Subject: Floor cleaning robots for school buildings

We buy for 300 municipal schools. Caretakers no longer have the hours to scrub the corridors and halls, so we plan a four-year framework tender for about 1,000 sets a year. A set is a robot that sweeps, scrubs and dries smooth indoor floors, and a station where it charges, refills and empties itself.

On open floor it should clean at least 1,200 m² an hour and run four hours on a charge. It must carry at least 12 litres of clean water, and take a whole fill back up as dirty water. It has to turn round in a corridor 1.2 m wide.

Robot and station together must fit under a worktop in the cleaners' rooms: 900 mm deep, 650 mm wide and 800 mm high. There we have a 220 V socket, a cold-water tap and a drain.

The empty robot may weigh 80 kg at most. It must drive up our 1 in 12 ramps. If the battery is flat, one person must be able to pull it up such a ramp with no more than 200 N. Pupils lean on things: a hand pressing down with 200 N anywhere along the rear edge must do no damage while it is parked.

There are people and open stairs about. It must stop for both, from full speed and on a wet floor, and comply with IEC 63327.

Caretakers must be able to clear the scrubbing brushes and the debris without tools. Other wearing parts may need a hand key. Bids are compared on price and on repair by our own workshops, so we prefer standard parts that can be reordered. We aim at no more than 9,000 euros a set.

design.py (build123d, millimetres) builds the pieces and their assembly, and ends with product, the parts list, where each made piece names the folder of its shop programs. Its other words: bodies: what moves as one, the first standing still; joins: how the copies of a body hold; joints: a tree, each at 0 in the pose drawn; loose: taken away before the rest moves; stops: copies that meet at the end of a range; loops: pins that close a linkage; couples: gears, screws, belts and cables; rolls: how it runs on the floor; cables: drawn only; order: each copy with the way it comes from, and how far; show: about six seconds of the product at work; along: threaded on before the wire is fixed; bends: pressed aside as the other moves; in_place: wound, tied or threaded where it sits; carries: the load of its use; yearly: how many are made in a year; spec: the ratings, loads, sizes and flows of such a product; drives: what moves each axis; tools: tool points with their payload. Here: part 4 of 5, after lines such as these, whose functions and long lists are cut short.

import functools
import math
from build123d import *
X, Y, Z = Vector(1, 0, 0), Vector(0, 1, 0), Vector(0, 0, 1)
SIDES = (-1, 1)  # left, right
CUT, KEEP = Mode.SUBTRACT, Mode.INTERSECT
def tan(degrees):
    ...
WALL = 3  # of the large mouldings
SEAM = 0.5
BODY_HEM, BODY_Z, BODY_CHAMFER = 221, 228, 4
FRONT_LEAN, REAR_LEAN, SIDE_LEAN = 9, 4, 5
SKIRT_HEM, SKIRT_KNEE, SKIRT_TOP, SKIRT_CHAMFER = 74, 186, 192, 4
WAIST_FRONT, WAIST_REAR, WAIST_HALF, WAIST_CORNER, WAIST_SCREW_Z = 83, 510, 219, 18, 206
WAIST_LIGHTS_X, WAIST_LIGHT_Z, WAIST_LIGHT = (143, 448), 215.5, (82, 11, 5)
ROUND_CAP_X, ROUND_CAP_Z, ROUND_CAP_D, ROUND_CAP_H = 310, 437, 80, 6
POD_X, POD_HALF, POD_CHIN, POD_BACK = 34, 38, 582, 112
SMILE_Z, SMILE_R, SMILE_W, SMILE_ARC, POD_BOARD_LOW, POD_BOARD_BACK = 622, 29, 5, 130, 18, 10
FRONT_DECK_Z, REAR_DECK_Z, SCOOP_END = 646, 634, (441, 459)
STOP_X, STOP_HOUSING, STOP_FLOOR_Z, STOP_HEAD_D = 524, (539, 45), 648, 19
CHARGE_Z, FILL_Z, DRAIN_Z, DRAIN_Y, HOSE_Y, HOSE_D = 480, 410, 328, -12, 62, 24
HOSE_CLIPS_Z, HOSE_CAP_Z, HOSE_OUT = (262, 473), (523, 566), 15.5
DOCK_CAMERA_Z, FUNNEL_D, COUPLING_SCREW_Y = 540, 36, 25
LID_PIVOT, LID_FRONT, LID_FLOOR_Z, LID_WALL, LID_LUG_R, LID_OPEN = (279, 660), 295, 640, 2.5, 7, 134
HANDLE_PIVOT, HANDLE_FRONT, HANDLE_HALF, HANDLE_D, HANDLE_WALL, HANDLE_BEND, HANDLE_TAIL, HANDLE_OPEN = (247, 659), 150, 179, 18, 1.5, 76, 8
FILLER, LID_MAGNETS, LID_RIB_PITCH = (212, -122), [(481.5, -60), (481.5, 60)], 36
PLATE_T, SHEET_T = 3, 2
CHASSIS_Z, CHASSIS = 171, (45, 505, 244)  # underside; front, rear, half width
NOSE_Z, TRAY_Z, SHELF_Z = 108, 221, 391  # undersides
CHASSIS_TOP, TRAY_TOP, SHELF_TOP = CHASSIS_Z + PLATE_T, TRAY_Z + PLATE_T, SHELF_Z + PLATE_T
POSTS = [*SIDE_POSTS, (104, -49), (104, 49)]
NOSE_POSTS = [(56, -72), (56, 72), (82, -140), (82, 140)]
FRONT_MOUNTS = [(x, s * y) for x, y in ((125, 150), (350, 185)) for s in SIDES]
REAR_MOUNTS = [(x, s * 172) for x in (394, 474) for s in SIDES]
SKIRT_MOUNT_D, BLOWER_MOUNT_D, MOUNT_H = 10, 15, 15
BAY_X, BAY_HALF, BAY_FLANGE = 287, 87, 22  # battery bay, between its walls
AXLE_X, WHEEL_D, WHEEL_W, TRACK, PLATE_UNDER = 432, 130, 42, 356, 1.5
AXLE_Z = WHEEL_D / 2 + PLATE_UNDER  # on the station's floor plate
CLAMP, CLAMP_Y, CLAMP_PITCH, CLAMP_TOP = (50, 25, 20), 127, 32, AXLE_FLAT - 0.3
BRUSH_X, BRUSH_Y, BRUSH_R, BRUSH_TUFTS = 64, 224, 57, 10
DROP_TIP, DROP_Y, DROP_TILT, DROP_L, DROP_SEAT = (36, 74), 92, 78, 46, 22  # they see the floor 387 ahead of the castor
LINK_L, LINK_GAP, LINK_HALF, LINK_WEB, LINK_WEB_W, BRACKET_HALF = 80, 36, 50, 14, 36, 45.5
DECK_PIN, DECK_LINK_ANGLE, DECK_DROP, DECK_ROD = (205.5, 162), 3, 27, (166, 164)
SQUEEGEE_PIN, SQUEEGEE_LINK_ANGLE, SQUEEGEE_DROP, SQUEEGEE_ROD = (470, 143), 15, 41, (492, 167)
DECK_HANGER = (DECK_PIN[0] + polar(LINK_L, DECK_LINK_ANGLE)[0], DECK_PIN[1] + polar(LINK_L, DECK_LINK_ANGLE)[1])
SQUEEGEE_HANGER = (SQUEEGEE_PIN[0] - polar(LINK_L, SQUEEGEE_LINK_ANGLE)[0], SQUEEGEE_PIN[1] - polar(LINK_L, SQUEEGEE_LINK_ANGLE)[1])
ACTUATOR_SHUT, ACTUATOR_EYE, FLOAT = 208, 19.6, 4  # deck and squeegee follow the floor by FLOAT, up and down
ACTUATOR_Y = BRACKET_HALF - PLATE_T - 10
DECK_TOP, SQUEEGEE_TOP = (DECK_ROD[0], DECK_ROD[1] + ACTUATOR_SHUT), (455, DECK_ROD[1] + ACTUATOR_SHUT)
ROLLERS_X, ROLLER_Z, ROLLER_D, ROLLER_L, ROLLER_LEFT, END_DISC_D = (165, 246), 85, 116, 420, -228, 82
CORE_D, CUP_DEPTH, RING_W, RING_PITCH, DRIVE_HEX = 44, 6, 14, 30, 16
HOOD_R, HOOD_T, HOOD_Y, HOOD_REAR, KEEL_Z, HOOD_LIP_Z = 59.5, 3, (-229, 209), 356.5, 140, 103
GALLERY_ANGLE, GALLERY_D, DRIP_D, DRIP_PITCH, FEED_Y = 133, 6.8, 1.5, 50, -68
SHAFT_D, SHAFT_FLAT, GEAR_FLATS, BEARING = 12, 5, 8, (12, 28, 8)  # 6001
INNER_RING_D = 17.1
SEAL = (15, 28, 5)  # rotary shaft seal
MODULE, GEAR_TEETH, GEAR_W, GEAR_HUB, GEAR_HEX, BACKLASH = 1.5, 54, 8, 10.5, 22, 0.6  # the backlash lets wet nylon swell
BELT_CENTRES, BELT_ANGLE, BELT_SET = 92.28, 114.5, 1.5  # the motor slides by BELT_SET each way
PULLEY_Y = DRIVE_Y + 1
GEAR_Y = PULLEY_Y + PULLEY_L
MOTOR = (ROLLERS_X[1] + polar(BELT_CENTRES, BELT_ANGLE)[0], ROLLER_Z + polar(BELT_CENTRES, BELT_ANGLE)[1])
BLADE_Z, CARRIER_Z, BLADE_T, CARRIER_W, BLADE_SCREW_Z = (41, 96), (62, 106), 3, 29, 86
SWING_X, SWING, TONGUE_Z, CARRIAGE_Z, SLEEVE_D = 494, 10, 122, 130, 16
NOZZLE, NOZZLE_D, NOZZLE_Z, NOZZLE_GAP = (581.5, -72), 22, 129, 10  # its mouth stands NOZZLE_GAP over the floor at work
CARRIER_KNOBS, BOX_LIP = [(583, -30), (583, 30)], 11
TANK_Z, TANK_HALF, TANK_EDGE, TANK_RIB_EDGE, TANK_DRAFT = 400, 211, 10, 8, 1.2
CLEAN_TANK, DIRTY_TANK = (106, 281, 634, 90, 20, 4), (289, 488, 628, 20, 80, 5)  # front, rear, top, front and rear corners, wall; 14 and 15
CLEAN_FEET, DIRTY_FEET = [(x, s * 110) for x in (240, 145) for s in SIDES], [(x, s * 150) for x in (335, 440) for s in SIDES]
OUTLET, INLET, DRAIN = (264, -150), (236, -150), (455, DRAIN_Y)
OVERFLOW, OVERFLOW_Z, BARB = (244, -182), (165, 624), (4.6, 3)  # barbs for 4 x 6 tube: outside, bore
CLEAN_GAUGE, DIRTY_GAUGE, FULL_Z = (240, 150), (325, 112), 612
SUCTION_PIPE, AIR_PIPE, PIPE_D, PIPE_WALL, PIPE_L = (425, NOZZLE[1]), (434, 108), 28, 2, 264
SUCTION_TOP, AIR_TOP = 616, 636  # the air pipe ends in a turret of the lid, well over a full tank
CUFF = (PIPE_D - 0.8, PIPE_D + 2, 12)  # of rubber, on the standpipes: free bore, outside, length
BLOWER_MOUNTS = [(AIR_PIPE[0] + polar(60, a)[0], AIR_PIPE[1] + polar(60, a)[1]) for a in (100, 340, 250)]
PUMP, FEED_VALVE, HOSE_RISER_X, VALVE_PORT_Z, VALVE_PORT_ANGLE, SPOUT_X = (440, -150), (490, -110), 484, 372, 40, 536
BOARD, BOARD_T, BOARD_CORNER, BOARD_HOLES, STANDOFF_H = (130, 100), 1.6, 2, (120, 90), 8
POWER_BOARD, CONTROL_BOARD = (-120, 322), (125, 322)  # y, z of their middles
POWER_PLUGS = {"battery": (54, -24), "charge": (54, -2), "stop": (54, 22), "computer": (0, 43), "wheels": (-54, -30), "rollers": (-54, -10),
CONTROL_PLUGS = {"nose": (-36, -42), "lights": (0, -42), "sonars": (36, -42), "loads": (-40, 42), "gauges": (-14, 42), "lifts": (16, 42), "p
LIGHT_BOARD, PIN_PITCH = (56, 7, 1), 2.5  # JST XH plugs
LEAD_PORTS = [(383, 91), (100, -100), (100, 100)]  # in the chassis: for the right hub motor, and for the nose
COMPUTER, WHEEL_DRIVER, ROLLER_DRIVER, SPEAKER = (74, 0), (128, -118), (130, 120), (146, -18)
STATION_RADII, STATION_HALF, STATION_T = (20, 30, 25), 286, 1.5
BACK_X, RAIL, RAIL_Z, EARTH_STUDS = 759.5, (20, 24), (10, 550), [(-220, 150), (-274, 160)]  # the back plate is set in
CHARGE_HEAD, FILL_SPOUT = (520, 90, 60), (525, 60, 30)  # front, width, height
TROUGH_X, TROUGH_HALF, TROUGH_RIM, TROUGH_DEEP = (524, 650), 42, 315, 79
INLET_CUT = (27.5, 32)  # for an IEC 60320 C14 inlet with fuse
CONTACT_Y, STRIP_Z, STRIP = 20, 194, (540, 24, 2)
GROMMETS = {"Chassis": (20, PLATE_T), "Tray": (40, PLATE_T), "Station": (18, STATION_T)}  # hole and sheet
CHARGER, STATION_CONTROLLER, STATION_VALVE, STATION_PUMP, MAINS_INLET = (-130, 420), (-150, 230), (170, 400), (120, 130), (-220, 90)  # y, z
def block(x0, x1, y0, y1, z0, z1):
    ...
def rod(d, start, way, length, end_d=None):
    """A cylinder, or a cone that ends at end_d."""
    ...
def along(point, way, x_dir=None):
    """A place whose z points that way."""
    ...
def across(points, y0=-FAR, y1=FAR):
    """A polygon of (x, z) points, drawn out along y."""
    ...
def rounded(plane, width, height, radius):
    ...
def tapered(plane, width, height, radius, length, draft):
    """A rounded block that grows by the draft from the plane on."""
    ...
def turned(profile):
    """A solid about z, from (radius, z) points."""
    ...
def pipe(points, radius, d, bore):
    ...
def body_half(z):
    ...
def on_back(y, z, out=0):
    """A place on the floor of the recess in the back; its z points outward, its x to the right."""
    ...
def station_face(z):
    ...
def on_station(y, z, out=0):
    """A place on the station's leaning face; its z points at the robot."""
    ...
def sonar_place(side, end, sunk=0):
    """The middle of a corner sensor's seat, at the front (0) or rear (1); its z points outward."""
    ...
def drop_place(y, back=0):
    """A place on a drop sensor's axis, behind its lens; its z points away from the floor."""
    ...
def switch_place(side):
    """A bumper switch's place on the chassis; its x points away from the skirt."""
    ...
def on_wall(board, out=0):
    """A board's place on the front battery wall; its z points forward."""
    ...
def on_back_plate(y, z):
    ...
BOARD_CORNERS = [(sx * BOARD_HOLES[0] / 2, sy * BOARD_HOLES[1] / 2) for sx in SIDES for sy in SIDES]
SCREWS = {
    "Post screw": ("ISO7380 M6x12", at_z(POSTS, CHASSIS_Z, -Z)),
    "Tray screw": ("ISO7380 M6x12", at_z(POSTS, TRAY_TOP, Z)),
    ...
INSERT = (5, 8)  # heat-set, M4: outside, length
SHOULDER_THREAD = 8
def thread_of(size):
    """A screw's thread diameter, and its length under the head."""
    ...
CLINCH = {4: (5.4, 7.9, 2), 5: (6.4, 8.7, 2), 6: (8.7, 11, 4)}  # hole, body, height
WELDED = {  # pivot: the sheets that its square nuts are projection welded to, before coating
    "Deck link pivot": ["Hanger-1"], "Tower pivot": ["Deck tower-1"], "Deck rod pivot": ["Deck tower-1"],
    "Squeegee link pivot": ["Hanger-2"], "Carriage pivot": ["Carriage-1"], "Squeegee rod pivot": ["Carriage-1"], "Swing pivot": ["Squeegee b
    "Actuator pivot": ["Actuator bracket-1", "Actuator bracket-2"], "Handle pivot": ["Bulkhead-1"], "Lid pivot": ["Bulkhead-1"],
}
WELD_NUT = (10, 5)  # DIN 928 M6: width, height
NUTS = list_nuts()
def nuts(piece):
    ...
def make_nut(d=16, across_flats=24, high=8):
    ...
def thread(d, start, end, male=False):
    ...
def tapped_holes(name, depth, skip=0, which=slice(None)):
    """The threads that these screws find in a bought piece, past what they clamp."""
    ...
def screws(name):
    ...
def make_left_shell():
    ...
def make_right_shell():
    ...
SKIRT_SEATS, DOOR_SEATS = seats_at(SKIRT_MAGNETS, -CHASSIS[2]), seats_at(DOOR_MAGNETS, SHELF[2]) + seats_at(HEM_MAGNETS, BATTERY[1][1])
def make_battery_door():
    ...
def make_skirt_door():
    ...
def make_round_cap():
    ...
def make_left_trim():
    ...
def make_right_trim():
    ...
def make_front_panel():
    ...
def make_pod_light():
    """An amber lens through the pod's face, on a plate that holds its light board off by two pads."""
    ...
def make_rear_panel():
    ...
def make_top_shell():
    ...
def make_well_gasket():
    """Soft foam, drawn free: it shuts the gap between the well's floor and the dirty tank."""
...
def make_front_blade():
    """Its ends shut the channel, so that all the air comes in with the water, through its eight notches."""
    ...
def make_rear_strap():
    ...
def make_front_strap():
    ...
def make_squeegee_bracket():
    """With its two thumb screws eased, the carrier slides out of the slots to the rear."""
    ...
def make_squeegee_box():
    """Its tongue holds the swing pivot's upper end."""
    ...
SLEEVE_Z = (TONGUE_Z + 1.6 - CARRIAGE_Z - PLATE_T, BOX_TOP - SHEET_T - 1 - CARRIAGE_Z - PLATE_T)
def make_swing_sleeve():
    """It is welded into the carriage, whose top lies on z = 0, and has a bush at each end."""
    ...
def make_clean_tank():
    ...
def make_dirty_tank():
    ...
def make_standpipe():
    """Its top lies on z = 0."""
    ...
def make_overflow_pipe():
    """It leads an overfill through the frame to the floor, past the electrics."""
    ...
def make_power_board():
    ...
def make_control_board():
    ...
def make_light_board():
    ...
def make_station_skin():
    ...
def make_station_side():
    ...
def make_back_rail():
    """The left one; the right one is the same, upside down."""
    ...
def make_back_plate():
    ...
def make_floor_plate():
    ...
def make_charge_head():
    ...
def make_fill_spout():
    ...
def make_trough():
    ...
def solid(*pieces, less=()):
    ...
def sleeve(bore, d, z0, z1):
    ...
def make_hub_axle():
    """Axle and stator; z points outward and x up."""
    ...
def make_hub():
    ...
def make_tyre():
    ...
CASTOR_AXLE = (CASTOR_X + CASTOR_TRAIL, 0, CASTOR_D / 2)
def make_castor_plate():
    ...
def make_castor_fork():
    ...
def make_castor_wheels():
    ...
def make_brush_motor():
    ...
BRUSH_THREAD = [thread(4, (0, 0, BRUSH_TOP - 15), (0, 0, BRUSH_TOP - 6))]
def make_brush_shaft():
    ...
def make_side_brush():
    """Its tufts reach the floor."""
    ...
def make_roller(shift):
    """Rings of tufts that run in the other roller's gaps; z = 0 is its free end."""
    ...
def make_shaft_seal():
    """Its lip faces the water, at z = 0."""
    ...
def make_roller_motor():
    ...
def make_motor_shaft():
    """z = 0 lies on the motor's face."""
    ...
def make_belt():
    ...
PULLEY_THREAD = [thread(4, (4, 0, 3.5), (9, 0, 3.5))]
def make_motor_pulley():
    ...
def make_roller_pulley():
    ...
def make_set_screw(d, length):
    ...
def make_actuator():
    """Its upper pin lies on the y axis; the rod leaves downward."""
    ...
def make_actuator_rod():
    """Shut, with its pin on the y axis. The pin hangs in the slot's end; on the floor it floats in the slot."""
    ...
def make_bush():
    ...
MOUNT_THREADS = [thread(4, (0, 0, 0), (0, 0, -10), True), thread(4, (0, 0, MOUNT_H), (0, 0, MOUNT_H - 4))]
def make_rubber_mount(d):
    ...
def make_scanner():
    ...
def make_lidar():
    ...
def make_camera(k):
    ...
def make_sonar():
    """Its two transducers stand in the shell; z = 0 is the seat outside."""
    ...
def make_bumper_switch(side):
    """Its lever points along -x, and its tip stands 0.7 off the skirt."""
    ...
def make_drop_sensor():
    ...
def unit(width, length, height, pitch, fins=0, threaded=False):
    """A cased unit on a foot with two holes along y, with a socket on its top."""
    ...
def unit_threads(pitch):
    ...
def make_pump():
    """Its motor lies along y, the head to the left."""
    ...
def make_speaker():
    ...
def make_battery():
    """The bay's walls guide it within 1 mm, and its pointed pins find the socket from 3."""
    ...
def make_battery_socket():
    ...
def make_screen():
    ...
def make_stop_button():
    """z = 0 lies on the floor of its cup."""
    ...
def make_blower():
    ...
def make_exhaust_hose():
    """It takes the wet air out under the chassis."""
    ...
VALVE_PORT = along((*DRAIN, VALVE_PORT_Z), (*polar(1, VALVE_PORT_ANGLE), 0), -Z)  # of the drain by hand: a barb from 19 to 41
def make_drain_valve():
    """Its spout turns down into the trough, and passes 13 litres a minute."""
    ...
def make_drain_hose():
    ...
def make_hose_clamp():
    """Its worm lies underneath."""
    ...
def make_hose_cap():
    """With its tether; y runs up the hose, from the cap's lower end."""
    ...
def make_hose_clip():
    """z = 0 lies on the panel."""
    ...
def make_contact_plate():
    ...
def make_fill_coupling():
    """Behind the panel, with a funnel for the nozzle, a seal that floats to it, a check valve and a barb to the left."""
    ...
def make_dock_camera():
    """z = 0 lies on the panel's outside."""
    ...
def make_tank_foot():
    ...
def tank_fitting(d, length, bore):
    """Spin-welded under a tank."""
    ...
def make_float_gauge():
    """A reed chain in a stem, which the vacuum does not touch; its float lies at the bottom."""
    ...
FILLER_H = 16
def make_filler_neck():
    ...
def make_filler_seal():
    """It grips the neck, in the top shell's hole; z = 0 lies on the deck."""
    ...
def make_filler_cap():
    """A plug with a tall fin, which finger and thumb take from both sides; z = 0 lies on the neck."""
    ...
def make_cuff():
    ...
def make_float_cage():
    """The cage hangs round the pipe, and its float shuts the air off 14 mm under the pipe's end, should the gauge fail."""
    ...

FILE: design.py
def make_filter_bag():
    """3 litres, on a collar that is pushed over the standpipe."""
    (x, y), top = SUCTION_PIPE, SUCTION_TOP
    bag = [tapered(Plane(origin=(385, y + 25, top + 14 - inset), z_dir=-Z), 112 - 2 * inset, 170 - 2 * inset, 40 - inset, 168 - 2 * inset, 0) for inset in (0, 1)]
    lip, loose = PIPE_D / 2 - PIPE_WALL, PIPE_D / 2 + 0.5
    collar = turned([(loose, top - 155), (19, top - 155), (19, top + 2), (lip, top + 2), (lip, top), (CUFF[1] / 2, top), (CUFF[1] / 2, top - CUFF[2]), (loose, top - CUFF[2])])
    return solid(bag[0] - bag[1] - rod(36, (x, y, top), -Z, 200), Pos(x, y, 0) * collar)


def make_suction_elbow():
    """Its long leg dips between the blades."""
    x, y = NOZZLE
    return pipe([Vector(x, y, BLADE_Z[0] + NOZZLE_GAP), Vector(x, y, NOZZLE_Z), Vector(x - 45, y, NOZZLE_Z)], 14, NOZZLE_D - 0.1, NOZZLE_D - 3)


def make_feed_elbow():
    """z = 0 lies on the gallery; the hose leaves along x."""
    return solid(rod(5, (0, 0, 0), -Z, 3), rod(9, (0, 0, 0), Z, 14), rod(10, (0, 0, 9), X, 17), less=[rod(2.5, (0, 0, -3), Z, 12), rod(6, (5, 0, 9), X, 12)])


@functools.cache
def make_spring_contact():
    """z = 0 lies on the head's face; the robot has pressed its plunger in by 4 mm."""
    return solid(turned([(0, -18), (4.95, -18), (4.95, 0), (7, 0), (7, 1.5), (4, 1.5), (4, 3.3), (3, 3.76), (0, 3.76)]))


def make_fill_nozzle():
    return solid(turned([(3, -20), (4.95, -20), (4.95, 0), (7, 0), (7, 1.5), (5, 1.5), (5, 12), (4, 14), (3, 14)]))


def make_light_strip():
    length, high, thick = STRIP
    return solid(block(-length / 2, length / 2, -high / 2, high / 2, 0, thick))


def barbs(hole, sheet):
    """Two catches that spring out behind a sheet."""
    barb = across([(hole / 2 - 1, -sheet), (hole / 2 + 0.4, -sheet), (hole / 2 - 0.5, -sheet - 5), (hole / 2 - 1, -sheet - 5)], -2, 2)
    return barb, Rot(0, 0, 180) * barb


def make_mains_inlet():
    """IEC 60320 C14, with a fuse drawer below; z = 0 lies on the back plate, outside."""
    (wide, high), pins = INLET_CUT, ((-7, 3), (7, 3), (0, 7))
    with BuildPart() as inlet:
        extrude(rounded(Plane.XY, 31, 36, 2), amount=3)
        extrude(rounded(Plane.XY, wide - 0.4, high - 0.4, 2.3), amount=-24)
        with BuildSketch(Plane.XY.offset(3)):
            Polygon((-12.3, -3.3), (12.3, -3.3), (12.3, 8.3), (7.3, 13.3), (-7.3, 13.3), (-12.3, 8.3), align=None)
        extrude(amount=-16.5, mode=CUT)
        add([block(x - 1, x + 1, y - 2, y + 2, -14, 1.5) for x, y in pins] + [block(x - 0.4, x + 0.4, y - 3.15, y + 3.15, -32, -24) for x, y in pins])
        add(block(-12, 12, -14.2, -6.2, 1.5, 3) - block(-11.5, 11.5, -13.7, -6.7, 1.5, 3), mode=CUT)
        add(list(barbs(wide + 0.6, STATION_T)))
    return inlet.part


@functools.cache
def make_ring_terminal():
    """Its lead leaves along x."""
    return solid(sleeve(4.3, 8, 0, 0.8), block(3, 12, -2, 2, 0, 0.8), rod(4, (9, 0, 2), X, 8))


def make_grommet(hole, sheet):
    """z = 0 lies on the sheet."""
    return solid(sleeve(hole - 2.6, hole - 0.2, -sheet - 6, 0), sleeve(hole - 2.6, hole + 4, 0, 1.5), *barbs(hole, sheet))


# ================================================================ Where the copies stand

LINKS = [Pos(x, 0, z + dz) * Rot(0, -angle, 0) for (x, z), angle in ((DECK_PIN, DECK_LINK_ANGLE), (SQUEEGEE_HANGER, SQUEEGEE_LINK_ANGLE)) for dz in (0, LINK_GAP)]
BUSHES = [link * along((x, s * (LINK_HALF - PLATE_T), 0), -Y * s) for link in LINKS for s in SIDES for x in (0, LINK_L)]
BUSHES += [along((SWING_X, 0, CARRIAGE_Z + PLATE_T + z), Z * s) for s, z in zip(SIDES, SLEEVE_Z)]
WHEELS = [along((AXLE_X, s * TRACK / 2, AXLE_Z), Y * s, Z) for s in SIDES]
ROLLER_TURNS = list(zip(ROLLERS_X, (BELT_ANGLE + 180 / GEAR_TEETH, -BELT_ANGLE)))  # front, rear
BEARINGS = [on_roller(x, SHAFT_Y + k * BEARING[2]) for x in ROLLERS_X for k in (0, 1)]
ACTUATORS = [(Vector(top[0], ACTUATOR_Y, top[1]), Vector(end[0], ACTUATOR_Y, end[1])) for top, end in ((DECK_TOP, DECK_ROD), (SQUEEGEE_TOP, SQUEEGEE_ROD))]
WAIST_LEAN = 1 / (BODY_HEM - SKIRT_TOP - SEAM)
WAIST_LIGHTS = [along((x, s * (WAIST_HALF - (WAIST_LIGHT_Z - SKIRT_TOP - SEAM) * WAIST_LEAN), WAIST_LIGHT_Z), (0, s, WAIST_LEAN), X) for s in SIDES for x in WAIST_LIGHTS_X]
POD_LIGHT = along((POD_X + WALL, 0, SMILE_Z), -X, -Y)
POD_BOARD = POD_LIGHT * Pos(0, -POD_BOARD_LOW, -POD_BOARD_BACK - LIGHT_BOARD[2])
MAGNETS = [along(seat, Y * math.copysign(1, seat.Y)) for seat in SKIRT_SEATS + DOOR_SEATS]
MAGNETS += [Pos(x, y, z) for z in (LID_FLOOR_Z - 3, REAR_DECK_Z) for x, y in LID_MAGNETS]
EARTHS = [along((x, *spot), -X, -Z) for x, spot in zip((BACK_X, BACK_X - STATION_T), EARTH_STUDS)]
SONARS = [sonar_place(side, end) for side in SIDES for end in (0, 1)]
FEED_ELBOW = along(GALLERY + GALLERY_WAY * (GALLERY_D / 2 + 3) + Y * FEED_Y, GALLERY_WAY, -Y)
CHARGE_FACE, FILL_FACE = (on_station(0, z + 2, round(station_face(z) - head[0])) for z, head in ((CHARGE_Z, CHARGE_HEAD), (FILL_Z, FILL_SPOUT)))


def on_tray(spot):
    return Pos(*spot, TRAY_TOP)


def in_station(spot):
    """On the back plate, with its screws side by side."""
    return on_back_plate(*spot) * Rot(0, 0, 90)


if __name__ == "__main__":
    assembly = Compound(children=[
        make_chassis(),  # Chassis-1
        *[Pos(x, y, CHASSIS_TOP) * Rot(0, 0, math.copysign(90, y)) * make_post() for x, y in POSTS],  # Post
        *[Pos(x, y, NOSE_Z + PLATE_T) * make_nose_post() for x, y in NOSE_POSTS],  # Nose post
        make_nose_plate(),  # Nose plate-1
        *[Pos(0, s * DROP_Y, 0) * make_sensor_bracket() for s in SIDES],  # Sensor bracket
        make_axle_beam(),  # Axle beam-1
        *[Pos(AXLE_X, s * CLAMP_Y, AXLE_Z) * make_axle_block() for s in SIDES],  # Axle block
        make_tray(),  # Tray-1
        *[Pos(BAY_X, 0, 0) * Rot(0, 0, turn) * Pos(-BAY_X, 0, 0) * make_battery_wall() for turn in (0, 180)],  # Battery wall
        make_shelf(),  # Shelf-1
        make_column(),  # Column-1
        make_bulkhead(),  # Bulkhead-1

        make_left_shell(),  # Left shell-1
        *[along(point - way * deep, way) * solid(sleeve(4, INSERT[0], -INSERT[1], 0)) for name, deep in (("Side shell screw", PLATE_T), ("Corner screw", WALL + 0.1)) for point, way in SCREWS[name][1]],  # Shell insert
        make_right_shell(),  # Right shell-1
        make_front_panel(),  # Front panel-1
        make_rear_panel(),  # Rear panel-1
        make_top_shell(),  # Top shell-1
        make_well_gasket(),  # Well gasket-1
        make_left_trim(),  # Left trim-1
        make_right_trim(),  # Right trim-1
        along((ROUND_CAP_X, body_half(ROUND_CAP_Z), ROUND_CAP_Z), (0, 1, tan(SIDE_LEAN))) * make_round_cap(),  # Round cap-1
        make_battery_door(),  # Battery door-1
        make_skirt_door(),  # Skirt door-1
        *[place * solid(rod(10, (0, 0, 0), Z, 3)) for place in MAGNETS],  # Magnet
        make_front_skirt(),  # Front skirt-1
        make_rear_skirt(),  # Rear skirt-1
        *[Pos(x, y, CHASSIS_TOP) * make_rubber_mount(SKIRT_MOUNT_D) for x, y in FRONT_MOUNTS + REAR_MOUNTS],  # Skirt mount
        make_waist(),  # Waist-1
        *[place * make_waist_light() for place in WAIST_LIGHTS],  # Waist light
        POD_LIGHT * make_pod_light(),  # Pod light-1
        *[place * make_light_board() for place in (*WAIST_LIGHTS, POD_BOARD)],  # Light board
        make_screen_panel(),  # Screen panel-1
        make_lid_pan(),  # Lid pan-1
        make_lid_cover(),  # Lid cover-1
        make_lid_gasket(),  # Lid gasket-1
        make_handle(),  # Handle-1
        *[along((HANDLE_FRONT, s * 50, FRONT_DECK_Z), -Z) * solid(rod(10, (0, 0, 0), -Z, 4, 8.4)) for s in SIDES],  # Handle rest

        *[place * make_hub_axle() for place in WHEELS],  # Hub axle
        *[place * make_hub() for place in WHEELS],  # Hub
        *[place * make_tyre() for place in WHEELS],  # Tyre
        make_castor_plate(),  # Castor plate-1
        make_castor_fork(),  # Castor fork-1
        along(CASTOR_AXLE, Y) * make_castor_wheels(),  # Castor wheels-1
        make_brush_motor(),  # Brush motor-1
        Pos(BRUSH_X, BRUSH_Y, 0) * make_brush_shaft(),  # Brush shaft-1
        Pos(BRUSH_X, BRUSH_Y, 0) * make_side_brush(),  # Side brush-1

        *[place * make_link() for place in LINKS],  # Link
        *[place * make_bush() for place in BUSHES],  # Bush
        *[Pos(x, 0, z) * Rot(0, 0, turn) * make_hanger() for (x, z), turn in ((DECK_HANGER, 0), (SQUEEGEE_HANGER, 180))],  # Hanger
        *[Pos(x, 0, z) * make_actuator_bracket() for x, z in (DECK_TOP, SQUEEGEE_TOP)],  # Actuator bracket
        *[along(top, top - end, Y.cross(top - end)) * make_actuator() for top, end in ACTUATORS],  # Actuator
        *[along(end, top - end, Y.cross(top - end)) * make_actuator_rod() for top, end in ACTUATORS],  # Actuator rod

        make_hood(),  # Hood-1
        make_deck_tower(),  # Deck tower-1
        make_drive_plate(),  # Drive plate-1
        make_end_plate(),  # End plate-1
        make_gear_cover(),  # Gear cover-1
        make_debris_bin(),  # Debris bin-1
        *[along(GALLERY + Y * (y - s * 0.5), Y * s) * make_set_screw(8, 8) for y, s in zip(HOOD_Y, SIDES)],  # Gallery plug
        FEED_ELBOW * make_feed_elbow(),  # Feed elbow-1
        *[on_roller(x, HOOD_Y[0]) * make_roller_stub() for x in ROLLERS_X],  # Roller stub
        *[on_roller(x, HOOD_Y[1]) * make_bearing_housing() for x in ROLLERS_X],  # Bearing housing
        *[place * solid(sleeve(INNER_RING_D + 0.2, BEARING[1], 0, BEARING[2])) for place in BEARINGS],  # Outer ring
        *[place * solid(sleeve(BEARING[0], INNER_RING_D, 0, BEARING[2])) for place in BEARINGS],  # Inner ring
        *[on_roller(x, SHAFT_Y - SEAL[2] - 0.5) * make_shaft_seal() for x in ROLLERS_X],  # Shaft seal
        *[on_roller(x, SHAFT_Y, turn) * make_roller_shaft() for x, turn in ROLLER_TURNS],  # Roller shaft
        on_roller(ROLLERS_X[0], ROLLER_LEFT, ROLLER_TURNS[0][1]) * make_roller(0),  # Front roller-1
        on_roller(ROLLERS_X[1], ROLLER_LEFT, ROLLER_TURNS[1][1]) * make_roller(RING_PITCH // 2),  # Rear roller-1
        on_roller(ROLLERS_X[0], HOOD_Y[1]) * make_long_spacer(),  # Long spacer-1
        on_roller(ROLLERS_X[1], HOOD_Y[1]) * make_short_spacer(),  # Short spacer-1
        *[on_roller(x, GEAR_Y, turn) * make_gear_hub() for x, turn in ROLLER_TURNS],  # Gear hub
        on_roller(ROLLERS_X[0], GEAR_Y, ROLLER_TURNS[0][1]) * make_gear(),  # Front gear-1
        on_roller(ROLLERS_X[1], GEAR_Y, ROLLER_TURNS[1][1]) * make_gear(),  # Rear gear-1
        on_roller(ROLLERS_X[1], PULLEY_Y, -BELT_ANGLE) * make_roller_pulley(),  # Roller pulley-1
        on_roller(ROLLERS_X[1], PULLEY_Y + 14, -BELT_ANGLE) * make_belt(),  # Belt-1
        make_roller_motor(),  # Roller motor-1
        on_roller(MOTOR[0], HOOD_Y[1], -BELT_ANGLE, MOTOR[1]) * make_motor_shaft(),  # Motor shaft-1
        on_roller(MOTOR[0], PULLEY_Y, -BELT_ANGLE, MOTOR[1]) * make_motor_pulley(),  # Motor pulley-1
        on_roller(MOTOR[0], PULLEY_Y, -BELT_ANGLE, MOTOR[1]) * along((8.5, 0, 3.5), X) * make_set_screw(4, 5),  # Pulley set screw-1

        make_carriage(),  # Carriage-1
        make_carriage_plate(),  # Carriage plate-1
        Pos(SWING_X, 0, CARRIAGE_Z + PLATE_T) * make_swing_sleeve(),  # Swing sleeve-1
        make_squeegee_bracket(),  # Squeegee bracket-1
        make_squeegee_box(),  # Squeegee box-1
        make_squeegee_carrier(),  # Squeegee carrier-1
        *[Pos(x, y, CARRIER_Z[1]) * solid(sleeve(5, 6, -8, 0)) for x, y in CARRIER_KNOBS],  # Carrier insert
        make_carrier_sole(),  # Carrier sole-1
        make_rear_blade(),  # Rear blade-1
        make_front_blade(),  # Front blade-1
        make_rear_strap(),  # Rear strap-1
        make_front_strap(),  # Front strap-1
        make_suction_elbow(),  # Suction elbow-1

        make_clean_tank(),  # Clean tank-1
        make_dirty_tank(),  # Dirty tank-1
        *[Pos(x, y, 0) * make_tank_foot() for x, y in CLEAN_FEET + DIRTY_FEET],  # Tank foot
        *[Pos(*spot, TANK_Z) * solid(tank_fitting(10, 14, BARB[1]), sleeve(BARB[1], BARB[0], -26, -14)) for spot in (OUTLET, INLET)],  # Tank barb
        Pos(*CLEAN_GAUGE, TANK_Z) * tank_fitting(16, 24, 0),  # Level gauge-1
        Pos(*DIRTY_GAUGE, TANK_Z) * make_float_gauge(),  # Float gauge-1
        Pos(*OVERFLOW, 0) * make_overflow_pipe(),  # Overflow pipe-1
        Pos(*DRAIN, TANK_Z) * tank_fitting(22, 19, 17),  # Drain spigot-1
        Pos(*FILLER, CLEAN_TANK[2]) * make_filler_neck(),  # Filler neck-1
        Pos(*FILLER, FRONT_DECK_Z) * make_filler_seal(),  # Filler seal-1
        Pos(*FILLER, CLEAN_TANK[2] + FILLER_H) * make_filler_cap(),  # Filler cap-1
        *[Pos(*spot, top) * make_standpipe() for spot, top in ((SUCTION_PIPE, SUCTION_TOP), (AIR_PIPE, AIR_TOP))],  # Standpipe
        make_filter_bag(),  # Filter bag-1
        Pos(*SUCTION_PIPE, SUCTION_TOP) * make_cuff(),  # Bag cuff-1
        Pos(*AIR_PIPE, 0) * make_float_cage(),  # Float cage-1
        Pos(*AIR_PIPE, AIR_TOP) * make_cuff(),  # Float cuff-1
        make_blower(),  # Blower-1
        make_exhaust_hose(),  # Exhaust hose-1
        *[on_tray(spot) * make_rubber_mount(BLOWER_MOUNT_D) for spot in BLOWER_MOUNTS],  # Blower mount
        on_tray(PUMP) * make_pump(),  # Pump-1
        on_tray(FEED_VALVE) * unit(24, 26, 44, 38),  # Feed valve-1
        make_drain_valve(),  # Drain valve-1
        make_drain_hose(),  # Drain hose-1
        VALVE_PORT * Pos(0, 0, 29) * make_hose_clamp(),  # Hose clamp-1
        on_back(HOSE_Y, HOSE_CAP_Z[0], HOSE_OUT) * make_hose_cap(),  # Hose cap-1
        *[on_back(HOSE_Y, z) * make_hose_clip() for z in HOSE_CLIPS_Z],  # Hose clip
        on_back(0, FILL_Z) * make_fill_coupling(),  # Fill coupling-1

        make_battery(),  # Battery-1
        make_battery_socket(),  # Battery socket-1
        on_back(0, CHARGE_Z) * make_contact_plate(),  # Contact plate-1
        on_wall(POWER_BOARD) * make_power_board(),  # Power board-1
        on_wall(CONTROL_BOARD) * make_control_board(),  # Control board-1
        *[on_wall(board) * Pos(x, y, -STANDOFF_H) * solid(sleeve(3, 4.2, 0, STANDOFF_H)) for board in (POWER_BOARD, CONTROL_BOARD) for x, y in BOARD_CORNERS],  # Standoff
        on_tray(COMPUTER) * unit(46, 112, 100, 124, 13),  # Computer-1
        on_tray(WHEEL_DRIVER) * unit(38, 104, 76, 116, 12),  # Wheel driver-1
        on_tray(ROLLER_DRIVER) * unit(32, 80, 58, 92, 9),  # Roller driver-1
        on_tray(SPEAKER) * make_speaker(),  # Speaker-1
        *[Pos(x, y, CHASSIS_TOP) * make_grommet(*GROMMETS["Chassis"]) for x, y in LEAD_PORTS],  # Chassis grommet
        on_tray(SUCTION_PIPE) * make_grommet(*GROMMETS["Tray"]),  # Tray grommet-1
        make_scanner(),  # 2D lidar-1
        make_lidar(),  # 3D lidar-1
        make_camera(0),  # Depth camera-1
        make_camera(1),  # Colour and depth camera-1
        on_back(0, DOCK_CAMERA_Z) * make_dock_camera(),  # Docking camera-1
        *[place * make_sonar() for place in SONARS],  # Ultrasonic sensor
        *[drop_place(s * DROP_Y) * make_drop_sensor() for s in SIDES],  # Drop sensor
        *[drop_place(s * DROP_Y, back) * make_nut() for back in (DROP_SEAT - 8, DROP_SEAT + PLATE_T) for s in SIDES],  # Sensor nut
        switch_place(-1) * make_bumper_switch(-1),  # Left bumper switch-1
        switch_place(1) * make_bumper_switch(1),  # Right bumper switch-1
        make_screen(),  # Touchscreen-1
        Pos(STOP_X, 0, STOP_FLOOR_Z) * make_stop_button(),  # Stop button-1
        Pos(STOP_X, 0, STOP_FLOOR_Z - WALL - 8) * Rot(0, 0, 30) * make_nut(),  # Stop button nut-1

        make_station_skin(),  # Station skin-1
        *[Pos(0, y, 0) * make_station_side() for y in (-STATION_HALF - STATION_T, STATION_HALF)],  # Station side
        *[Pos(0, 0, z) * Rot(turn, 0, 0) * make_back_rail() for z, turn in ((0, 0), (sum(RAIL_Z), 180))],  # Back rail
        make_back_plate(),  # Back plate-1
        make_floor_plate(),  # Floor plate-1
        on_station(0, CHARGE_Z + 2) * make_charge_head(),  # Charge head-1
        *[CHARGE_FACE * Pos(s * CONTACT_Y, 0, 0) * make_spring_contact() for s in SIDES],  # Spring contact
        CHARGE_FACE * solid(block(-4, 4, -12, 12, -9.5, -2.5)),  # Dock sensor-1
        on_station(0, FILL_Z + 2) * make_fill_spout(),  # Fill spout-1
        FILL_FACE * make_fill_nozzle(),  # Fill nozzle-1
        on_station(0, FILL_Z + 2) * make_grommet(*GROMMETS["Station"]),  # Station grommet-1
        Pos(station_face(TROUGH_RIM), 0, TROUGH_RIM) * Rot(0, -math.degrees(math.atan(station_face(0) - station_face(1))), 0) * make_trough(),  # Trough-1
        on_station(0, STRIP_Z) * make_light_strip(),  # Light strip-1
        in_station(CHARGER) * unit(110, 200, 60, 180, 0, True),  # Charger-1
        in_station(STATION_CONTROLLER) * unit(80, 120, 36, 100, 0, True),  # Station controller-1
        in_station(STATION_VALVE) * unit(34, 36, 60, 50, 0, True),  # Inlet valve-1
        in_station(STATION_PUMP) * unit(70, 56, 90, 70, 0, True),  # Drain pump-1
        along((BACK_X + STATION_T, *MAINS_INLET), X, Y) * make_mains_inlet(),  # Mains inlet-1
        *[place * Pos(0, 0, -STATION_T) * solid(rod(4, (0, 0, 0), Z, 12)) for place in EARTHS],  # Earth stud
        *[place * make_ring_terminal() for place in EARTHS],  # Earth tag
        *[place * Pos(0, 0, 0.8) * make_nut(4, 7, 5) for place in EARTHS],  # Earth nut

        *screws("Post screw"),  # Post screw
        *screws("Tray screw"),  # Tray screw
        *screws("Nose plate screw"),  # Nose plate screw
        *screws("Nose post screw"),  # Nose post screw
        *screws("Beam screw"),  # Beam screw
        *screws("Axle screw"),  # Axle screw
        *screws("Castor screw"),  # Castor screw
        *screws("Brush motor screw"),  # Brush motor screw
        *screws("Side brush screw"),  # Side brush screw
        *screws("Bumper switch screw"),  # Bumper switch screw
        *screws("Sensor bracket screw"),  # Sensor bracket screw
        *screws("Scanner screw"),  # Scanner screw
        *screws("Front skirt screw"),  # Front skirt screw
        *screws("Rear skirt screw"),  # Rear skirt screw
        *screws("Waist screw"),  # Waist screw
        *screws("Deck hanger screw"),  # Deck hanger screw
        *screws("Squeegee hanger screw"),  # Squeegee hanger screw
        *screws("Deck link pivot"),  # Deck link pivot
        *screws("Tower pivot"),  # Tower pivot
        *screws("Squeegee link pivot"),  # Squeegee link pivot
        *screws("Carriage pivot"),  # Carriage pivot
        *screws("Actuator pivot"),  # Actuator pivot
        *screws("Deck rod pivot"),  # Deck rod pivot
        *screws("Squeegee rod pivot"),  # Squeegee rod pivot
        *screws("Actuator bracket screw"),  # Actuator bracket screw
        *screws("Tower screw"),  # Tower screw
        *screws("Drive plate screw"),  # Drive plate screw
        *screws("End plate knob"),  # End plate knob
        *screws("Stub screw"),  # Stub screw
        *screws("Housing screw"),  # Housing screw
        *screws("Roller motor screw"),  # Roller motor screw
        *screws("Gear screw"),  # Gear screw
        *screws("Gear cover screw"),  # Gear cover screw
        *screws("Blade screw"),  # Blade screw
        *screws("Carrier screw"),  # Carrier screw
        *screws("Squeegee box screw"),  # Squeegee box screw
        *screws("Swing pivot"),  # Swing pivot
        *screws("Wall screw"),  # Wall screw
        *screws("Shelf screw"),  # Shelf screw
        *screws("Board screw"),  # Board screw
        *screws("Unit screw"),  # Unit screw
        *screws("Battery knob"),  # Battery knob
        *screws("Blower screw"),  # Blower screw
        *screws("Drain valve screw"),  # Drain valve screw
        *screws("Column screw"),  # Column screw
        *screws("Camera screw"),  # Camera screw
        *screws("Lidar screw"),  # Lidar screw
        *screws("Side shell screw"),  # Side shell screw
        *screws("Door ear screw"),  # Door ear screw
        *screws("Corner screw"),  # Corner screw
        *screws("Front panel screw"),  # Front panel screw
        *screws("Rear panel screw"),  # Rear panel screw
        *screws("Contact plate screw"),  # Contact plate screw
        *screws("Coupling screw"),  # Coupling screw
        *screws("Hose clip screw"),  # Hose clip screw
        *screws("Tank screw"),  # Tank screw
        *screws("Bulkhead screw"),  # Bulkhead screw
        *screws("Top shell screw"),  # Top shell screw
        *screws("Screen panel screw"),  # Screen panel screw
        *screws("Handle pivot"),  # Handle pivot
        *screws("Lid pivot"),  # Lid pivot
        *screws("Floor plate screw"),  # Floor plate screw
        *screws("Back plate screw"),  # Back plate screw
        *screws("Charge head screw"),  # Charge head screw
        *screws("Fill spout screw"),  # Fill spout screw
        *screws("Trough screw"),  # Trough screw
        *screws("Station unit screw"),  # Station unit screw
        *nuts("Clinch nut M4"),  # Clinch nut M4
        *nuts("Clinch nut M5"),  # Clinch nut M5
        *nuts("Clinch nut M6"),  # Clinch nut M6
        *nuts("Pivot nut"),  # Pivot nut
        *[along((x, y, z), -Z) * make_nut(4, 7, 5) for spots, z in ((FRONT_MOUNTS + REAR_MOUNTS, CHASSIS_Z), (BLOWER_MOUNTS, TRAY_Z)) for x, y in spots],  # Mount nut
    ])

# ================================================================ The product

CHAMPAGNE, BLACK, GREY, RED = "#dcc4bb paint", "#1e1e1f plastic", "#4e4e50 paint", "#a83c40 rubber"


def made(material, finish, *names):
    return {name: {"folder": name.lower().replace(" ", "_"), "material": material, "finish": finish} for name in names}


def bought(what, finish, grams, material=None, **more):
    return {"bought": what, "finish": finish, "grams": grams, **({"material": material} if material else {}), **more}

def screw_entry(size):
    d, length = thread_of(size)
    if size.startswith("shoulder"):
        return bought(f"low-head {size} x {SHOULDER_THREAD}, A4-80", "stainless", round(4 + length / 3), "stainless steel 316", threads=[thread(d, (0, 0, SHOULDER_THREAD - length), (0, 0, -length), True)])
    if "knurled" in size:
        return bought(size, "stainless", 2 * d, "stainless steel 304", threads=[thread(d, (0, 0, 0), (0, 0, -length), True)])
    return {"bought": size, "material": "stainless steel 304", "finish": "stainless"}


def each(name, *numbers):
    """Names of copies; of a screw, all of them."""
    return [f"{name}-{k}" for k in numbers or range(1, len(SCREWS[name][1]) + 1)]


def one(*names):
    return [f"{name}-1" for name in names]


def all_of(*names):
    return [copy for name in names for copy in each(name)]


def put(copies, way=Z, travel=40):
    return {"put": [copies] if isinstance(copies, str) else copies, "from": [round(v, 4) for v in Vector(way).normalized()], "travel": travel}


def fasten(*names, only=None):
    """One step for each way that these screws go in."""
    steps = []
    for name in names:
        size, seats = SCREWS[name]
        ways = {}
        for k, (_, way) in enumerate(seats, 1):
            if not only or k in only:
                ways.setdefault(tuple(round(v, 4) for v in way), []).append(k)
        steps += [put(each(name, *numbers), way, thread_of(size)[1] + 1) for way, numbers in ways.items()]
    return steps


def group(name, first, steps, way=Z, travel=200):
    """Built aside, then put in as one."""
    return [{"group": name, "steps": [{"put": [first] if isinstance(first, str) else first}, *steps]}, put(f"@{name}", way, travel)]


def nuts_of(*keys):
    """The nuts of these screws or in these sheets, each with the way that it faces."""
    return {f"{piece}-{k}": way for piece, copies in NUTS.items() for k, (screw, sheet, _, way) in enumerate(copies, 1) if screw in keys or sheet in keys}


def fit_nuts(key):
    ways = {}
    for copy, way in nuts_of(key).items():
        ways.setdefault(tuple(way), []).append(copy)
    return [put(copies, way, 7) for way, copies in ways.items()]


def with_nuts(sheet, way=Z, travel=40):
    return group(sheet.lower(), sheet, fit_nuts(sheet), way, travel)


def normal(place):
    return Plane(place).z_dir


def hinge(name, on, moves, at, axis=Y, **more):
    at = (at[0], 0, at[1]) if len(tuple(at)) == 2 else at
    return {"name": name, "type": "hinge", "on": on, "moves": moves, "at": list(Vector(at)), "axis": list(axis), **more}


def link_group(k):
    return group(f"link {k}", f"Link-{k}", [put(each("Bush", 4 * k - 3, 4 * k - 2), Y, 8), put(each("Bush", 4 * k - 1, 4 * k), -Y, 8)], Z, 90)


def cartridge(k):
    rings = [put([f"Outer ring-{n}", f"Inner ring-{n}"], -Y, 20) for n in (2 * k, 2 * k - 1)]
    return group(f"cartridge {k}", f"Bearing housing-{k}", [*rings, put(f"Shaft seal-{k}", -Y, 10), put(f"Roller shaft-{k}", -Y, 60)], -Y, 50)


def lift(name, hanger, pin, carried, k, drop):
    """Joints and loops of a parallel lift, and the stroke that brings it to the floor."""
    top, end = ACTUATORS[k]

    def stroke(down):
        fall = hanger[1] - pin[1] + down
        low = end + Vector(hanger[0] + math.copysign(math.sqrt(LINK_L ** 2 - fall ** 2), pin[0] - hanger[0]) - pin[0], 0, -down)
        return round((low - top).length - (end - top).length, 1)

    joints = [hinge(f"{name} link", "frame", f"{name} link", hanger), hinge(f"{name} level", f"{name} link", carried, pin),
              hinge(f"{name} stay", "frame", f"{name} stay", (hanger[0], hanger[1] + LINK_GAP)), hinge(f"{name} actuator", "frame", f"{name} actuator", top),
              {"name": f"{name} lift", "type": "slide", "on": f"{name} actuator", "moves": f"{name} rod", "at": list(end), "axis": list((end - top).normalized()), "range": [0, stroke(drop + FLOAT)]}]
    loops = [{"between": [f"{name} stay", carried], "at": [pin[0], 0, pin[1] + LINK_GAP], "axis": [0, 1, 0]}, {"between": [f"{name} rod", carried], "at": list(end), "axis": [0, 1, 0]}]
    return joints, loops, stroke(drop)


DECK_JOINTS, DECK_LOOPS, DECK_STROKE = lift("deck", DECK_HANGER, DECK_PIN, "deck", 0, DECK_DROP)
SQUEEGEE_JOINTS, SQUEEGEE_LOOPS, SQUEEGEE_STROKE = lift("squeegee", SQUEEGEE_HANGER, SQUEEGEE_PIN, "carriage", 1, SQUEEGEE_DROP)
HUB_MOTOR = "brushless hub motor 24 V 100 W, 130 x 42, with spring-applied brake 12 N m and its hand release, Hall sensors, 1024-line encoder and sealed bearings"
CASTOR = "twin-wheel swivel castor 75 mm, with ball race"
BRUSH_MOTOR = "sealed side brush gear motor 24 V 15 W, 100 rpm, 0.65 N m, offset flatted and tapped 8 mm shaft"
ROLLER_MOTOR = "brushless planetary gear motor 24 V 120 W, 7.7:1, 390 rpm, with Hall sensors"
ACTUATOR = "self-locking linear actuator 24 V 20 W, 400 N, 10 mm/s, stroke 50, with end switches, Hall counter and bronze eyes, the rod's one slotted"
FILTER_BAG = "nonwoven filter bag 3 L, with rubber cuff for 28 mm pipe"
SHUT_OFF = "ring float shut-off, with rubber cuff for 28 mm pipe"
STATION_OUT, BACK_OUT = normal(on_station(0, 0)), normal(on_back(0, 0))
STATION_COPIES = [*one("Station skin", "Back plate", "Floor plate", "Charge head", "Fill spout", "Fill nozzle", "Trough", "Light strip",
                       "Charger", "Station controller", "Inlet valve", "Drain pump", "Mains inlet", "Station grommet", "Dock sensor"),
                  *(copy for name in ("Station side", "Back rail", "Spring contact", "Earth stud", "Earth tag", "Earth nut") for copy in each(name, 1, 2)),
                  *all_of("Floor plate screw", "Back plate screw", "Charge head screw", "Fill spout screw", "Trough screw", "Station unit screw")]
POWER, SIGNAL, EARTH, HOSE = "#b0401c rubber", "black rubber", "#8fb428 rubber", "#9fb4c0 plastic"


def end_on(place, x=0, y=0, z=0, way=Z):
    """A cable's end on a placed piece, and the way that it leaves."""
    point = (place * Pos(x, y, z)).position
    return point, (place * Pos(Vector(x, y, z) + way)).position - point


def power_plug(name):
    return end_on(on_wall(POWER_BOARD), *POWER_PLUGS[name], BOARD_T)


def control_plug(name, along_it=0):
    x, y = CONTROL_PLUGS[name]
    return end_on(on_wall(CONTROL_BOARD), x + along_it, y, BOARD_T)


def socket(spot, height, y=0):
    return end_on(on_tray(spot), 0, y, height + 5)


def cable(d, finish, start, way, end, last_body="frame", first_body="frame"):
    """way: the straight run from the start, the corners, and the straight run to the end. Its bends are over three diameters."""
    (a, out), (b, back) = ((Vector(point), Vector(heading).normalized()) for point, heading in (start, end))
    corners = [a, a + out * way[0], *(Vector(p) for p in way[1:-1]), b + back * way[-1], b]
    runs = [(q - p).normalized() for p, q in zip(corners, corners[1:])]
    through = [[first_body, a, out]]
    for corner, before, after in zip(corners[1:], runs, runs[1:]):
        reach = (3.3 if d < 20 else 3.05) * d * tan(before.get_angle(after) / 2)
        if reach > 0.3:
            through += [[first_body, corner - before * reach, before], [first_body, corner + after * reach, after]]
    through.append([last_body, b, -back])
    if last_body != first_body:  # a free loop between the bodies
        through[-2][0] = last_body
    return {"d": d, "finish": finish, "through": [[body, [round(v, 1) for v in point], [round(v, 3) for v in heading]] for body, point, heading in through]}


def cores(lead, row=Y):
    """The two cores of a twin lead, side by side; they part at its ends to the pins, which start in this row."""
    through = lead["through"]
    before, side, both = Vector(through[0][2]), row, ([], [])
    for k, (body, point, heading) in enumerate(through):
        turn = before.cross(Vector(heading))
        if turn.length > 0.01:
            side = side.rotate(Axis((0, 0, 0), turn), before.get_angle(Vector(heading)))
        before, apart = Vector(heading), PIN_PITCH if k in (0, len(through) - 1) else lead["d"] / 2
        for core, s in zip(both, SIDES):
            core.append([body, [round(v, 2) for v in Vector(point) + side * s * apart / 2], heading])
    return [{"d": lead["d"] / 2, "finish": finish, "through": core} for finish, core in zip((POWER, SIGNAL), both)]


product = {
    "name": "T1 floor cleaning robot with workstation",
    "yearly": 1000,
    "pieces": {
        **made("PC-ABS", CHAMPAGNE, "Left shell", "Right shell", "Battery door", "Round cap", "Front skirt", "Rear skirt", "Skirt door", "Waist"),
        **made("PC-ABS", BLACK, "Front panel", "Rear panel", "Top shell", "Screen panel", "Lid pan", "Lid cover", "Gear cover", "Charge head", "Fill spout", "Trough"),
        **made("ABS", "chrome", "Left trim", "Right trim"),
        **made("PC", "#ffb060 plastic", "Waist light", "Pod light"),
        **made("foam", "black", "Well gasket"),
        **made("stainless steel 304", "#232324 paint", "Handle", "Rear strap", "End plate", "Drive plate"),
        **made("mild steel S235", "#2a2a2b paint", "Chassis", "Nose plate", "Sensor bracket", "Axle beam", "Link", "Hanger", "Deck tower", "Carriage", "Carriage plate", "Swing sleeve", "Squeegee bracket", "Squeegee box"),
        **made("mild steel S235", "zinc steel", "Tray", "Battery wall", "Shelf", "Column", "Bulkhead", "Actuator bracket"),
        **made("steel DC01", GREY, "Station skin", "Station side", "Back rail", "Back plate", "Floor plate"),
        **made("aluminium 6061-T6", "aluminium", "Post", "Nose post", "Axle block", "Bearing housing", "Short spacer", "Long spacer"),
        **made("aluminium 6063-T6", "#2a2a2b paint", "Hood"),
        **made("stainless steel 303", "stainless", "Roller shaft", "Roller stub", "Gear hub"),
        **made("stainless steel 304", "stainless", "Front strap"),
        **made("acetal (POM)", "white plastic", "Rear gear"),
        **made("PA6", "#d8d0b0 plastic", "Front gear"),
        **made("PP", "#303032 plastic", "Debris bin"),
        **made("PA6-GF30", BLACK, "Squeegee carrier"),
        **made("rubber NR", RED, "Rear blade", "Front blade", "Carrier sole"),
        **made("HDPE", "#d9dcd6 plastic", "Clean tank", "Standpipe", "Overflow pipe"),
        **made("HDPE", "#55585a plastic", "Dirty tank"),
        **made("FR4", "green", "Power board", "Control board", "Light board"),
        "Hub axle": bought(HUB_MOTOR, "steel", 1600), "Hub": bought(HUB_MOTOR, "#202021 paint", 1100), "Tyre": bought(HUB_MOTOR, "black rubber", 250),
        "Castor plate": bought(CASTOR, "#202021 paint", 220), "Castor fork": bought(CASTOR, "#202021 paint", 260), "Castor wheels": bought(CASTOR, "#2c2c2d plastic", 200),
        "Brush motor": bought(BRUSH_MOTOR, "zinc alloy", 380, threads=tapped_holes("Brush motor screw", 7, PLATE_T)),
        "Brush shaft": bought(BRUSH_MOTOR, "steel", 13, threads=BRUSH_THREAD),
        "Side brush": bought("side brush 115 mm, ten nylon tufts, hub for a flatted 8 mm shaft", "#38383a plastic", 45, "PA6"),
        "Front roller": bought("roller brush 116 x 420, stiff nylon tuft rings, hexagon drive 16, polymer bush 12", "#2b2b2c plastic", 620, "PP"),
        "Rear roller": bought("roller brush 116 x 420, soft nylon tuft rings, hexagon drive 16, polymer bush 12", "#2b2b2c plastic", 600, "PP"),
        "Roller motor": bought(ROLLER_MOTOR, "#202021 paint", 1450, threads=tapped_holes("Roller motor screw", 8, PLATE_T)), "Motor shaft": bought(ROLLER_MOTOR, "steel", 18),
        "Motor pulley": bought("timing pulley HTD 5M, 16 teeth, 9 mm belt, bore 8", "aluminium", 19, "aluminium 6061", threads=PULLEY_THREAD),
        "Roller pulley": bought("timing pulley HTD 5M, 24 teeth, 9 mm belt, flatted bore 12", "aluminium", 40, "aluminium 6061"),
        "Belt": bought("timing belt round-tooth 5 mm, 9 wide, endless, 285 long, 57 teeth", "black rubber", 9, "rubber", flexible=True),
        "Pulley set screw": {"bought": "ISO4026 M4x5"}, "Gallery plug": {"bought": "ISO4026 M8x8", "material": "stainless steel 304"},
        **{name: {"bought": "BEARING 6001", "material": "stainless steel 440C"} for name in ("Outer ring", "Inner ring")},  # with two rubber seals, 2RS
        "Shaft seal": bought("rotary shaft seal 15 x 28 x 5, type A, with stainless spring", "black rubber", 4, "rubber NBR"),
        "Actuator": bought(ACTUATOR, "aluminium", 560), "Actuator rod": bought(ACTUATOR, "chrome", 90),
        "Bush": bought("flanged plain bush 8 x 10 x 5.5, flange 15, plastic", "dark grey plastic", 0.37, "filled pa6 with solid lubricant"),
        "Skirt mount": bought("soft rubber buffer mount 10 x 15 M4, 40 Shore A, 2 N/mm in shear, stud 10 mm and tapped hole", "black", 4, threads=MOUNT_THREADS),
        "Blower mount": bought("rubber buffer mount 15 x 15 M4, stud 10 mm and tapped hole", "black", 8, threads=MOUNT_THREADS),
        "Lid gasket": bought("soft lip seal profile 8 x 13, 0.02 N/mm at 4 mm, self-adhesive, spliced to a ring", "black rubber", 28, "rubber EPDM"),
        **{f"{name} grommet": bought(f"nylon snap-in grommet for a {hole} mm hole, {sheet} mm sheet", "black plastic", round(hole / 22, 1), "PA6") for name, (hole, sheet) in GROMMETS.items()},
        "Magnet": {"bought": "MAGNET 10x3"}, "Handle rest": {"bought": "FOOT 10x4"}, "Carrier insert": {"bought": "INSERT M5x8"}, "Shell insert": {"bought": "INSERT M4x8"}, "Standoff": {"bought": "STANDOFF M3x8"},
        **{f"Clinch nut M{d}": {"bought": f"CLINCH M{d}"} for d in CLINCH},
        "Pivot nut": bought("square weld nut DIN 928 M6", "steel", 2.8, "mild steel S235", threads=[thread(6, (0, 0, 0), (0, 0, WELD_NUT[1]))]),
        "Mount nut": {"bought": "ISO10511 M4"}, "Earth nut": {"bought": "ISO10511 M4"}, "Earth stud": {"bought": "STUD M4x12"},
        "Earth tag": bought("ring terminal M4, toothed", "tin", 0.9, "copper"),
        "Sensor nut": {"bought": "ISO4035 M16x1"}, "Stop button nut": {"bought": "ISO4035 M16x1"},
        "Suction elbow": bought("hose elbow 22 mm, with one long leg", "black plastic", 15, "PVC"),
        "Feed elbow": bought("push-in elbow M5, for 6 mm tube", "black plastic", 6, threads=[thread(5, (0, 0, 0), (0, 0, -3), True)]),
        "Tank foot": bought("spin-weld boss with stainless M5 insert", "white plastic", 5, "HDPE", threads=[thread(5, (0, 0, SHELF_TOP), (0, 0, SHELF_TOP + 5.6))]),
        "Tank barb": bought("spin-weld boss with barb for 4 x 6 tube, and strainer", "white plastic", 3, "HDPE"),
        "Drain spigot": bought("spin-weld spigot 22 mm", "white plastic", 5, "HDPE"),
        "Level gauge": bought("hydrostatic level sensor 5 V, in a spin-weld boss", "white plastic", 15, "HDPE"),
        "Float gauge": bought("reed-chain float level sensor 5 V, 220 long, in a spin-weld boss", "white plastic", 35, "HDPE"),
        "Filler neck": bought("spin-weld filler neck 40 mm", "white plastic", 10, "HDPE"), "Filler cap": bought("vented rubber plug 36 mm, with pull tab", "black rubber", 9, "rubber EPDM"),
        "Filler seal": bought("rubber pipe grommet for a 40 mm pipe in a 43 mm hole", "black rubber", 2.4, "rubber EPDM"),
        "Filter bag": bought(FILTER_BAG, "white", 60, "PP"), "Bag cuff": bought(FILTER_BAG, "black rubber", 1.7, "rubber EPDM"),
        "Float cage": bought(SHUT_OFF, "#b8bcc0 plastic", 35, "PP"), "Float cuff": bought(SHUT_OFF, "black rubber", 1.7, "rubber EPDM"),
        "Blower": bought("brushless bypass blower 24 V 250 W, 16 kPa, with CAN driver that stops at a blockage, muffler and lip-sealed inlet for 28 mm pipe", "#303032 plastic", 1350),
        "Exhaust hose": bought("rubber hose 26 x 32, cut to length", "black rubber", 30, "rubber EPDM"),
        "Pump": bought("diaphragm pump 24 V 12 W, 0.3 L/min, barbs for 4 x 6 tube", "#303032 plastic", 380),
        "Feed valve": bought("solenoid valve 24 V 4 W, normally shut, 6 mm tube", "black plastic", 90),
        "Drain valve": bought("two-wire motor ball valve 24 V 5 W, 20 mm, that shuts by itself without power, with O-ring socket, down-turned spout and barbed side port", "#303032 plastic", 340, threads=tapped_holes("Drain valve screw", 6, PLATE_T)),
        "Drain hose": bought("preformed drain hose 18 x 24", "black rubber", 150, "rubber EPDM", tube=HOSE_D),
        "Hose clamp": bought("worm-drive hose clip 16 to 27 mm, 9 wide", "stainless", 11, "stainless steel 304"),
        "Hose cap": bought("hose cap 24 mm, with tether", "black rubber", 18, "rubber EPDM"),
        "Hose clip": bought("pipe clip 24 mm, with brass insert M4", "black plastic", 4, "PA6", threads=[thread(4, (0, 0, 0), (0, 0, HOSE_OUT - HOSE_D / 2))]),
        "Fill coupling": bought("self-sealing docking coupling 10 mm, with funnel, seal that floats 5 mm, check valve and barb for 4 x 6 tube", "black plastic", 30, threads=[thread(4, (s * COUPLING_SCREW_Y, 0, -WALL), (s * COUPLING_SCREW_Y, 0, -WALL - 5)) for s in SIDES]),
        "Battery": bought("lithium iron phosphate battery 24 V 52 Ah in a steel case, with power button, management board, thermistors and fuse", "#25364a paint", 11500),
        "Battery socket": bought("blind-mate battery socket 60 A, with CAN pins", "#b02020 plastic", 90),
        "Contact plate": bought("charging contact plate, two poles, 30 A, with a magnet for the dock's sensor", "#202021 plastic", 70, threads=[thread(4, (s * 30, 0, 0), (s * 30, 0, 6)) for s in SIDES]),
        "Computer": bought("navigation computer 12 V 30 W, with inertial sensor and radios", "#303032 paint", 850),
        "Wheel driver": bought("dual hub motor driver 24 V, 2 x 15 A, with two brake outputs, CAN", "#303032 paint", 450),
        "Roller driver": bought("brushless motor driver 24 V 15 A, CAN", "#303032 paint", 220),
        "Speaker": bought("loudspeaker 50 mm, 4 ohm 3 W, boxed", "black plastic", 45),
        "2D lidar": bought("2D lidar 5 V 2 W, 25 m", "#151516 plastic", 170, threads=tapped_holes("Scanner screw", 7, PLATE_T)),
        "3D lidar": bought("3D lidar 12 V 6.5 W, 360 x 59 degrees", "#19191a plastic", 265, threads=tapped_holes("Lidar screw", 6, SHEET_T)),
        "Depth camera": bought("depth camera, USB 5 V 2 W", "#0c0c10 plastic", 70, threads=tapped_holes("Camera screw", 6, SHEET_T, slice(0, 2))),
        "Colour and depth camera": bought("colour and depth camera, USB 5 V 2.5 W", "#0c0c10 plastic", 95, threads=tapped_holes("Camera screw", 6, SHEET_T, slice(2, 4))),
        "Docking camera": bought("wide-angle camera module with infrared light, USB 5 V 1 W", "#0c0c10 plastic", 14),
        "Ultrasonic sensor": bought("twin ultrasonic range sensor 5 V, sealed", "#111112 plastic", 18),
        "Drop sensor": bought("laser time-of-flight drop sensor 24 V, 1 m range, NPN output, M16 x 1", "black plastic", 22, threads=[thread(16, (0, 0, 4), (0, 0, DROP_L), True)]),
        "Left bumper switch": bought("sealed lever microswitch 24 V 5 A, left lever", "black plastic", 8),
        "Right bumper switch": bought("sealed lever microswitch 24 V 5 A, right lever", "black plastic", 8),
        "Touchscreen": bought("7 inch touchscreen 12 V 4 W", "#0a0c12 plastic", 260),
        "Stop button": bought("emergency stop button 16 mm, latching, two break contacts 24 V 3 A", "#e0262c plastic", 18, threads=[thread(16, (0, 0, 0), (0, 0, -14), True)]),
        "Spring contact": bought("sprung charging contact 30 A, body 10 mm, travel 6 mm", "brass", 14, "brass C360"),
        "Dock sensor": bought("reed proximity switch 24 V, sealed, 15 mm range", "black plastic", 3),
        "Fill nozzle": bought("docking nozzle 10 mm", "black plastic", 3, "PVC"),
        "Light strip": bought("sealed light strip 24 V 3 W", "#62c8ee plastic", 35),
        "Charger": bought("battery charger 220 V to 29.2 V 20 A, fused, with 24 V auxiliary output", "aluminium", 2100, threads=unit_threads(180)),
        "Station controller": bought("controller 24 V 3 W, with radio, a 30 A charge relay and three small ones", "#303032 plastic", 220, threads=unit_threads(100)),
        "Inlet valve": bought("water inlet solenoid valve 24 V 6 W, G1/4", "white plastic", 140, threads=unit_threads(50)),
        "Drain pump": bought("self-priming drain pump 24 V 40 W, 18 L/min", "#303032 plastic", 900, threads=unit_threads(70)),
        "Mains inlet": bought("IEC appliance inlet C14, 10 A, with fuse, snap-in, 1.5 mm panel", "black plastic", 17, "PA6"),
        **{name: screw_entry(size) for name, (size, _) in SCREWS.items()},
    },
    "bodies": {
        "frame": one("Chassis"),
        "left wheel": ["Hub-1", "Tyre-1"], "right wheel": ["Hub-2", "Tyre-2"],
        "castor": one("Castor fork"), "castor wheels": one("Castor wheels"),
        "side brush": one("Brush shaft", "Side brush", "Side brush screw"),
        **{name: [f"Link-{k}", *each("Bush", *range(4 * k - 3, 4 * k + 1))] for k, name in enumerate(("deck link", "deck stay", "squeegee link", "squeegee stay"), 1)},
        "deck actuator": ["Actuator-1"], "deck rod": ["Actuator rod-1"], "squeegee actuator": ["Actuator-2"], "squeegee rod": ["Actuator rod-2"],
        "deck": [*one("Hood", "Deck tower", "Drive plate", "End plate", "Gear cover", "Debris bin", "Feed elbow", "Roller motor", "Belt"), *each("Gallery plug", 1, 2), *each("Roller stub", 1, 2),
                 *each("Bearing housing", 1, 2), *each("Outer ring", 1, 2, 3, 4), *each("Shaft seal", 1, 2),
                 *nuts_of("Tower pivot", "Deck rod pivot"), *all_of("Tower pivot", "Deck rod pivot", "Tower screw", "Drive plate screw", "End plate knob", "Stub screw", "Housing screw", "Roller motor screw", "Gear cover screw")],
        "front roller": [*one("Front roller", "Roller shaft", "Long spacer", "Gear hub", "Front gear", "Gear screw"), *each("Inner ring", 1, 2)],
        "rear roller": [*one("Rear roller", "Short spacer", "Roller pulley", "Rear gear"), "Roller shaft-2", "Gear hub-2", "Gear screw-2", *each("Inner ring", 3, 4)],
        "motor shaft": one("Motor shaft", "Motor pulley", "Pulley set screw"),
        "carriage": [*one("Carriage", "Carriage plate", "Swing sleeve"), *each("Bush", 17, 18), *all_of("Carriage pivot", "Squeegee rod pivot"), *nuts_of("Carriage pivot", "Squeegee rod pivot")],
        "squeegee": [*one("Squeegee bracket", "Squeegee box", "Squeegee carrier", "Carrier sole", "Rear blade", "Front blade", "Rear strap", "Front strap", "Suction elbow"), *each("Carrier insert", 1, 2),
                     *all_of("Blade screw", "Carrier screw", "Squeegee box screw", "Swing pivot"), *nuts_of("Squeegee box screw", "Swing pivot")],
        "lid": [*one("Lid pan", "Lid cover", "Lid gasket"), *each("Magnet", 8, 9)], "handle": one("Handle"),
        "skirt door": ["Skirt door-1", *each("Magnet", 1, 2, 3)], "battery door": ["Battery door-1", *each("Magnet", 4, 5, 6, 7)],
        "station": STATION_COPIES,
    },
    "joins": [
        *([f"Bush-{k}", f"Link-{(k + 3) // 4}", "press"] for k in range(1, 17)),
        *([copy, "Swing sleeve-1", "press"] for copy in each("Bush", 17, 18)),
        *([f"{piece}-{k}", sheet, "weld" if screw in WELDED else "press"] for piece, copies in NUTS.items() for k, (screw, sheet, _, _) in enumerate(copies, 1)),
        ["Earth stud-1", "Back plate-1", "press"], ["Earth stud-2", "Back rail-1", "press"],
        *([copy, "Battery wall-1", "press"] for copy in each("Standoff", *range(1, 9))),
        *([copy, piece, "press"] for piece, inserts in (("Squeegee carrier-1", each("Carrier insert", 1, 2)), ("Left shell-1", each("Shell insert", 1, 2)), ("Rear panel-1", each("Shell insert", 3, 4)))
          for copy in inserts),  # knurled, and set in hot
        *([f"Outer ring-{k}", f"Bearing housing-{(k + 1) // 2}", "press"] for k in range(1, 5)),
        *([f"Shaft seal-{k}", f"Bearing housing-{k}", "press"] for k in (1, 2)),
        *([f"Magnet-{k}", cover, "glue"] for cover, numbers in (("Skirt door-1", (1, 2, 3)), ("Battery door-1", (4, 5, 6, 7)), ("Lid pan-1", (8, 9)), ("Top shell-1", (10, 11))) for k in numbers),
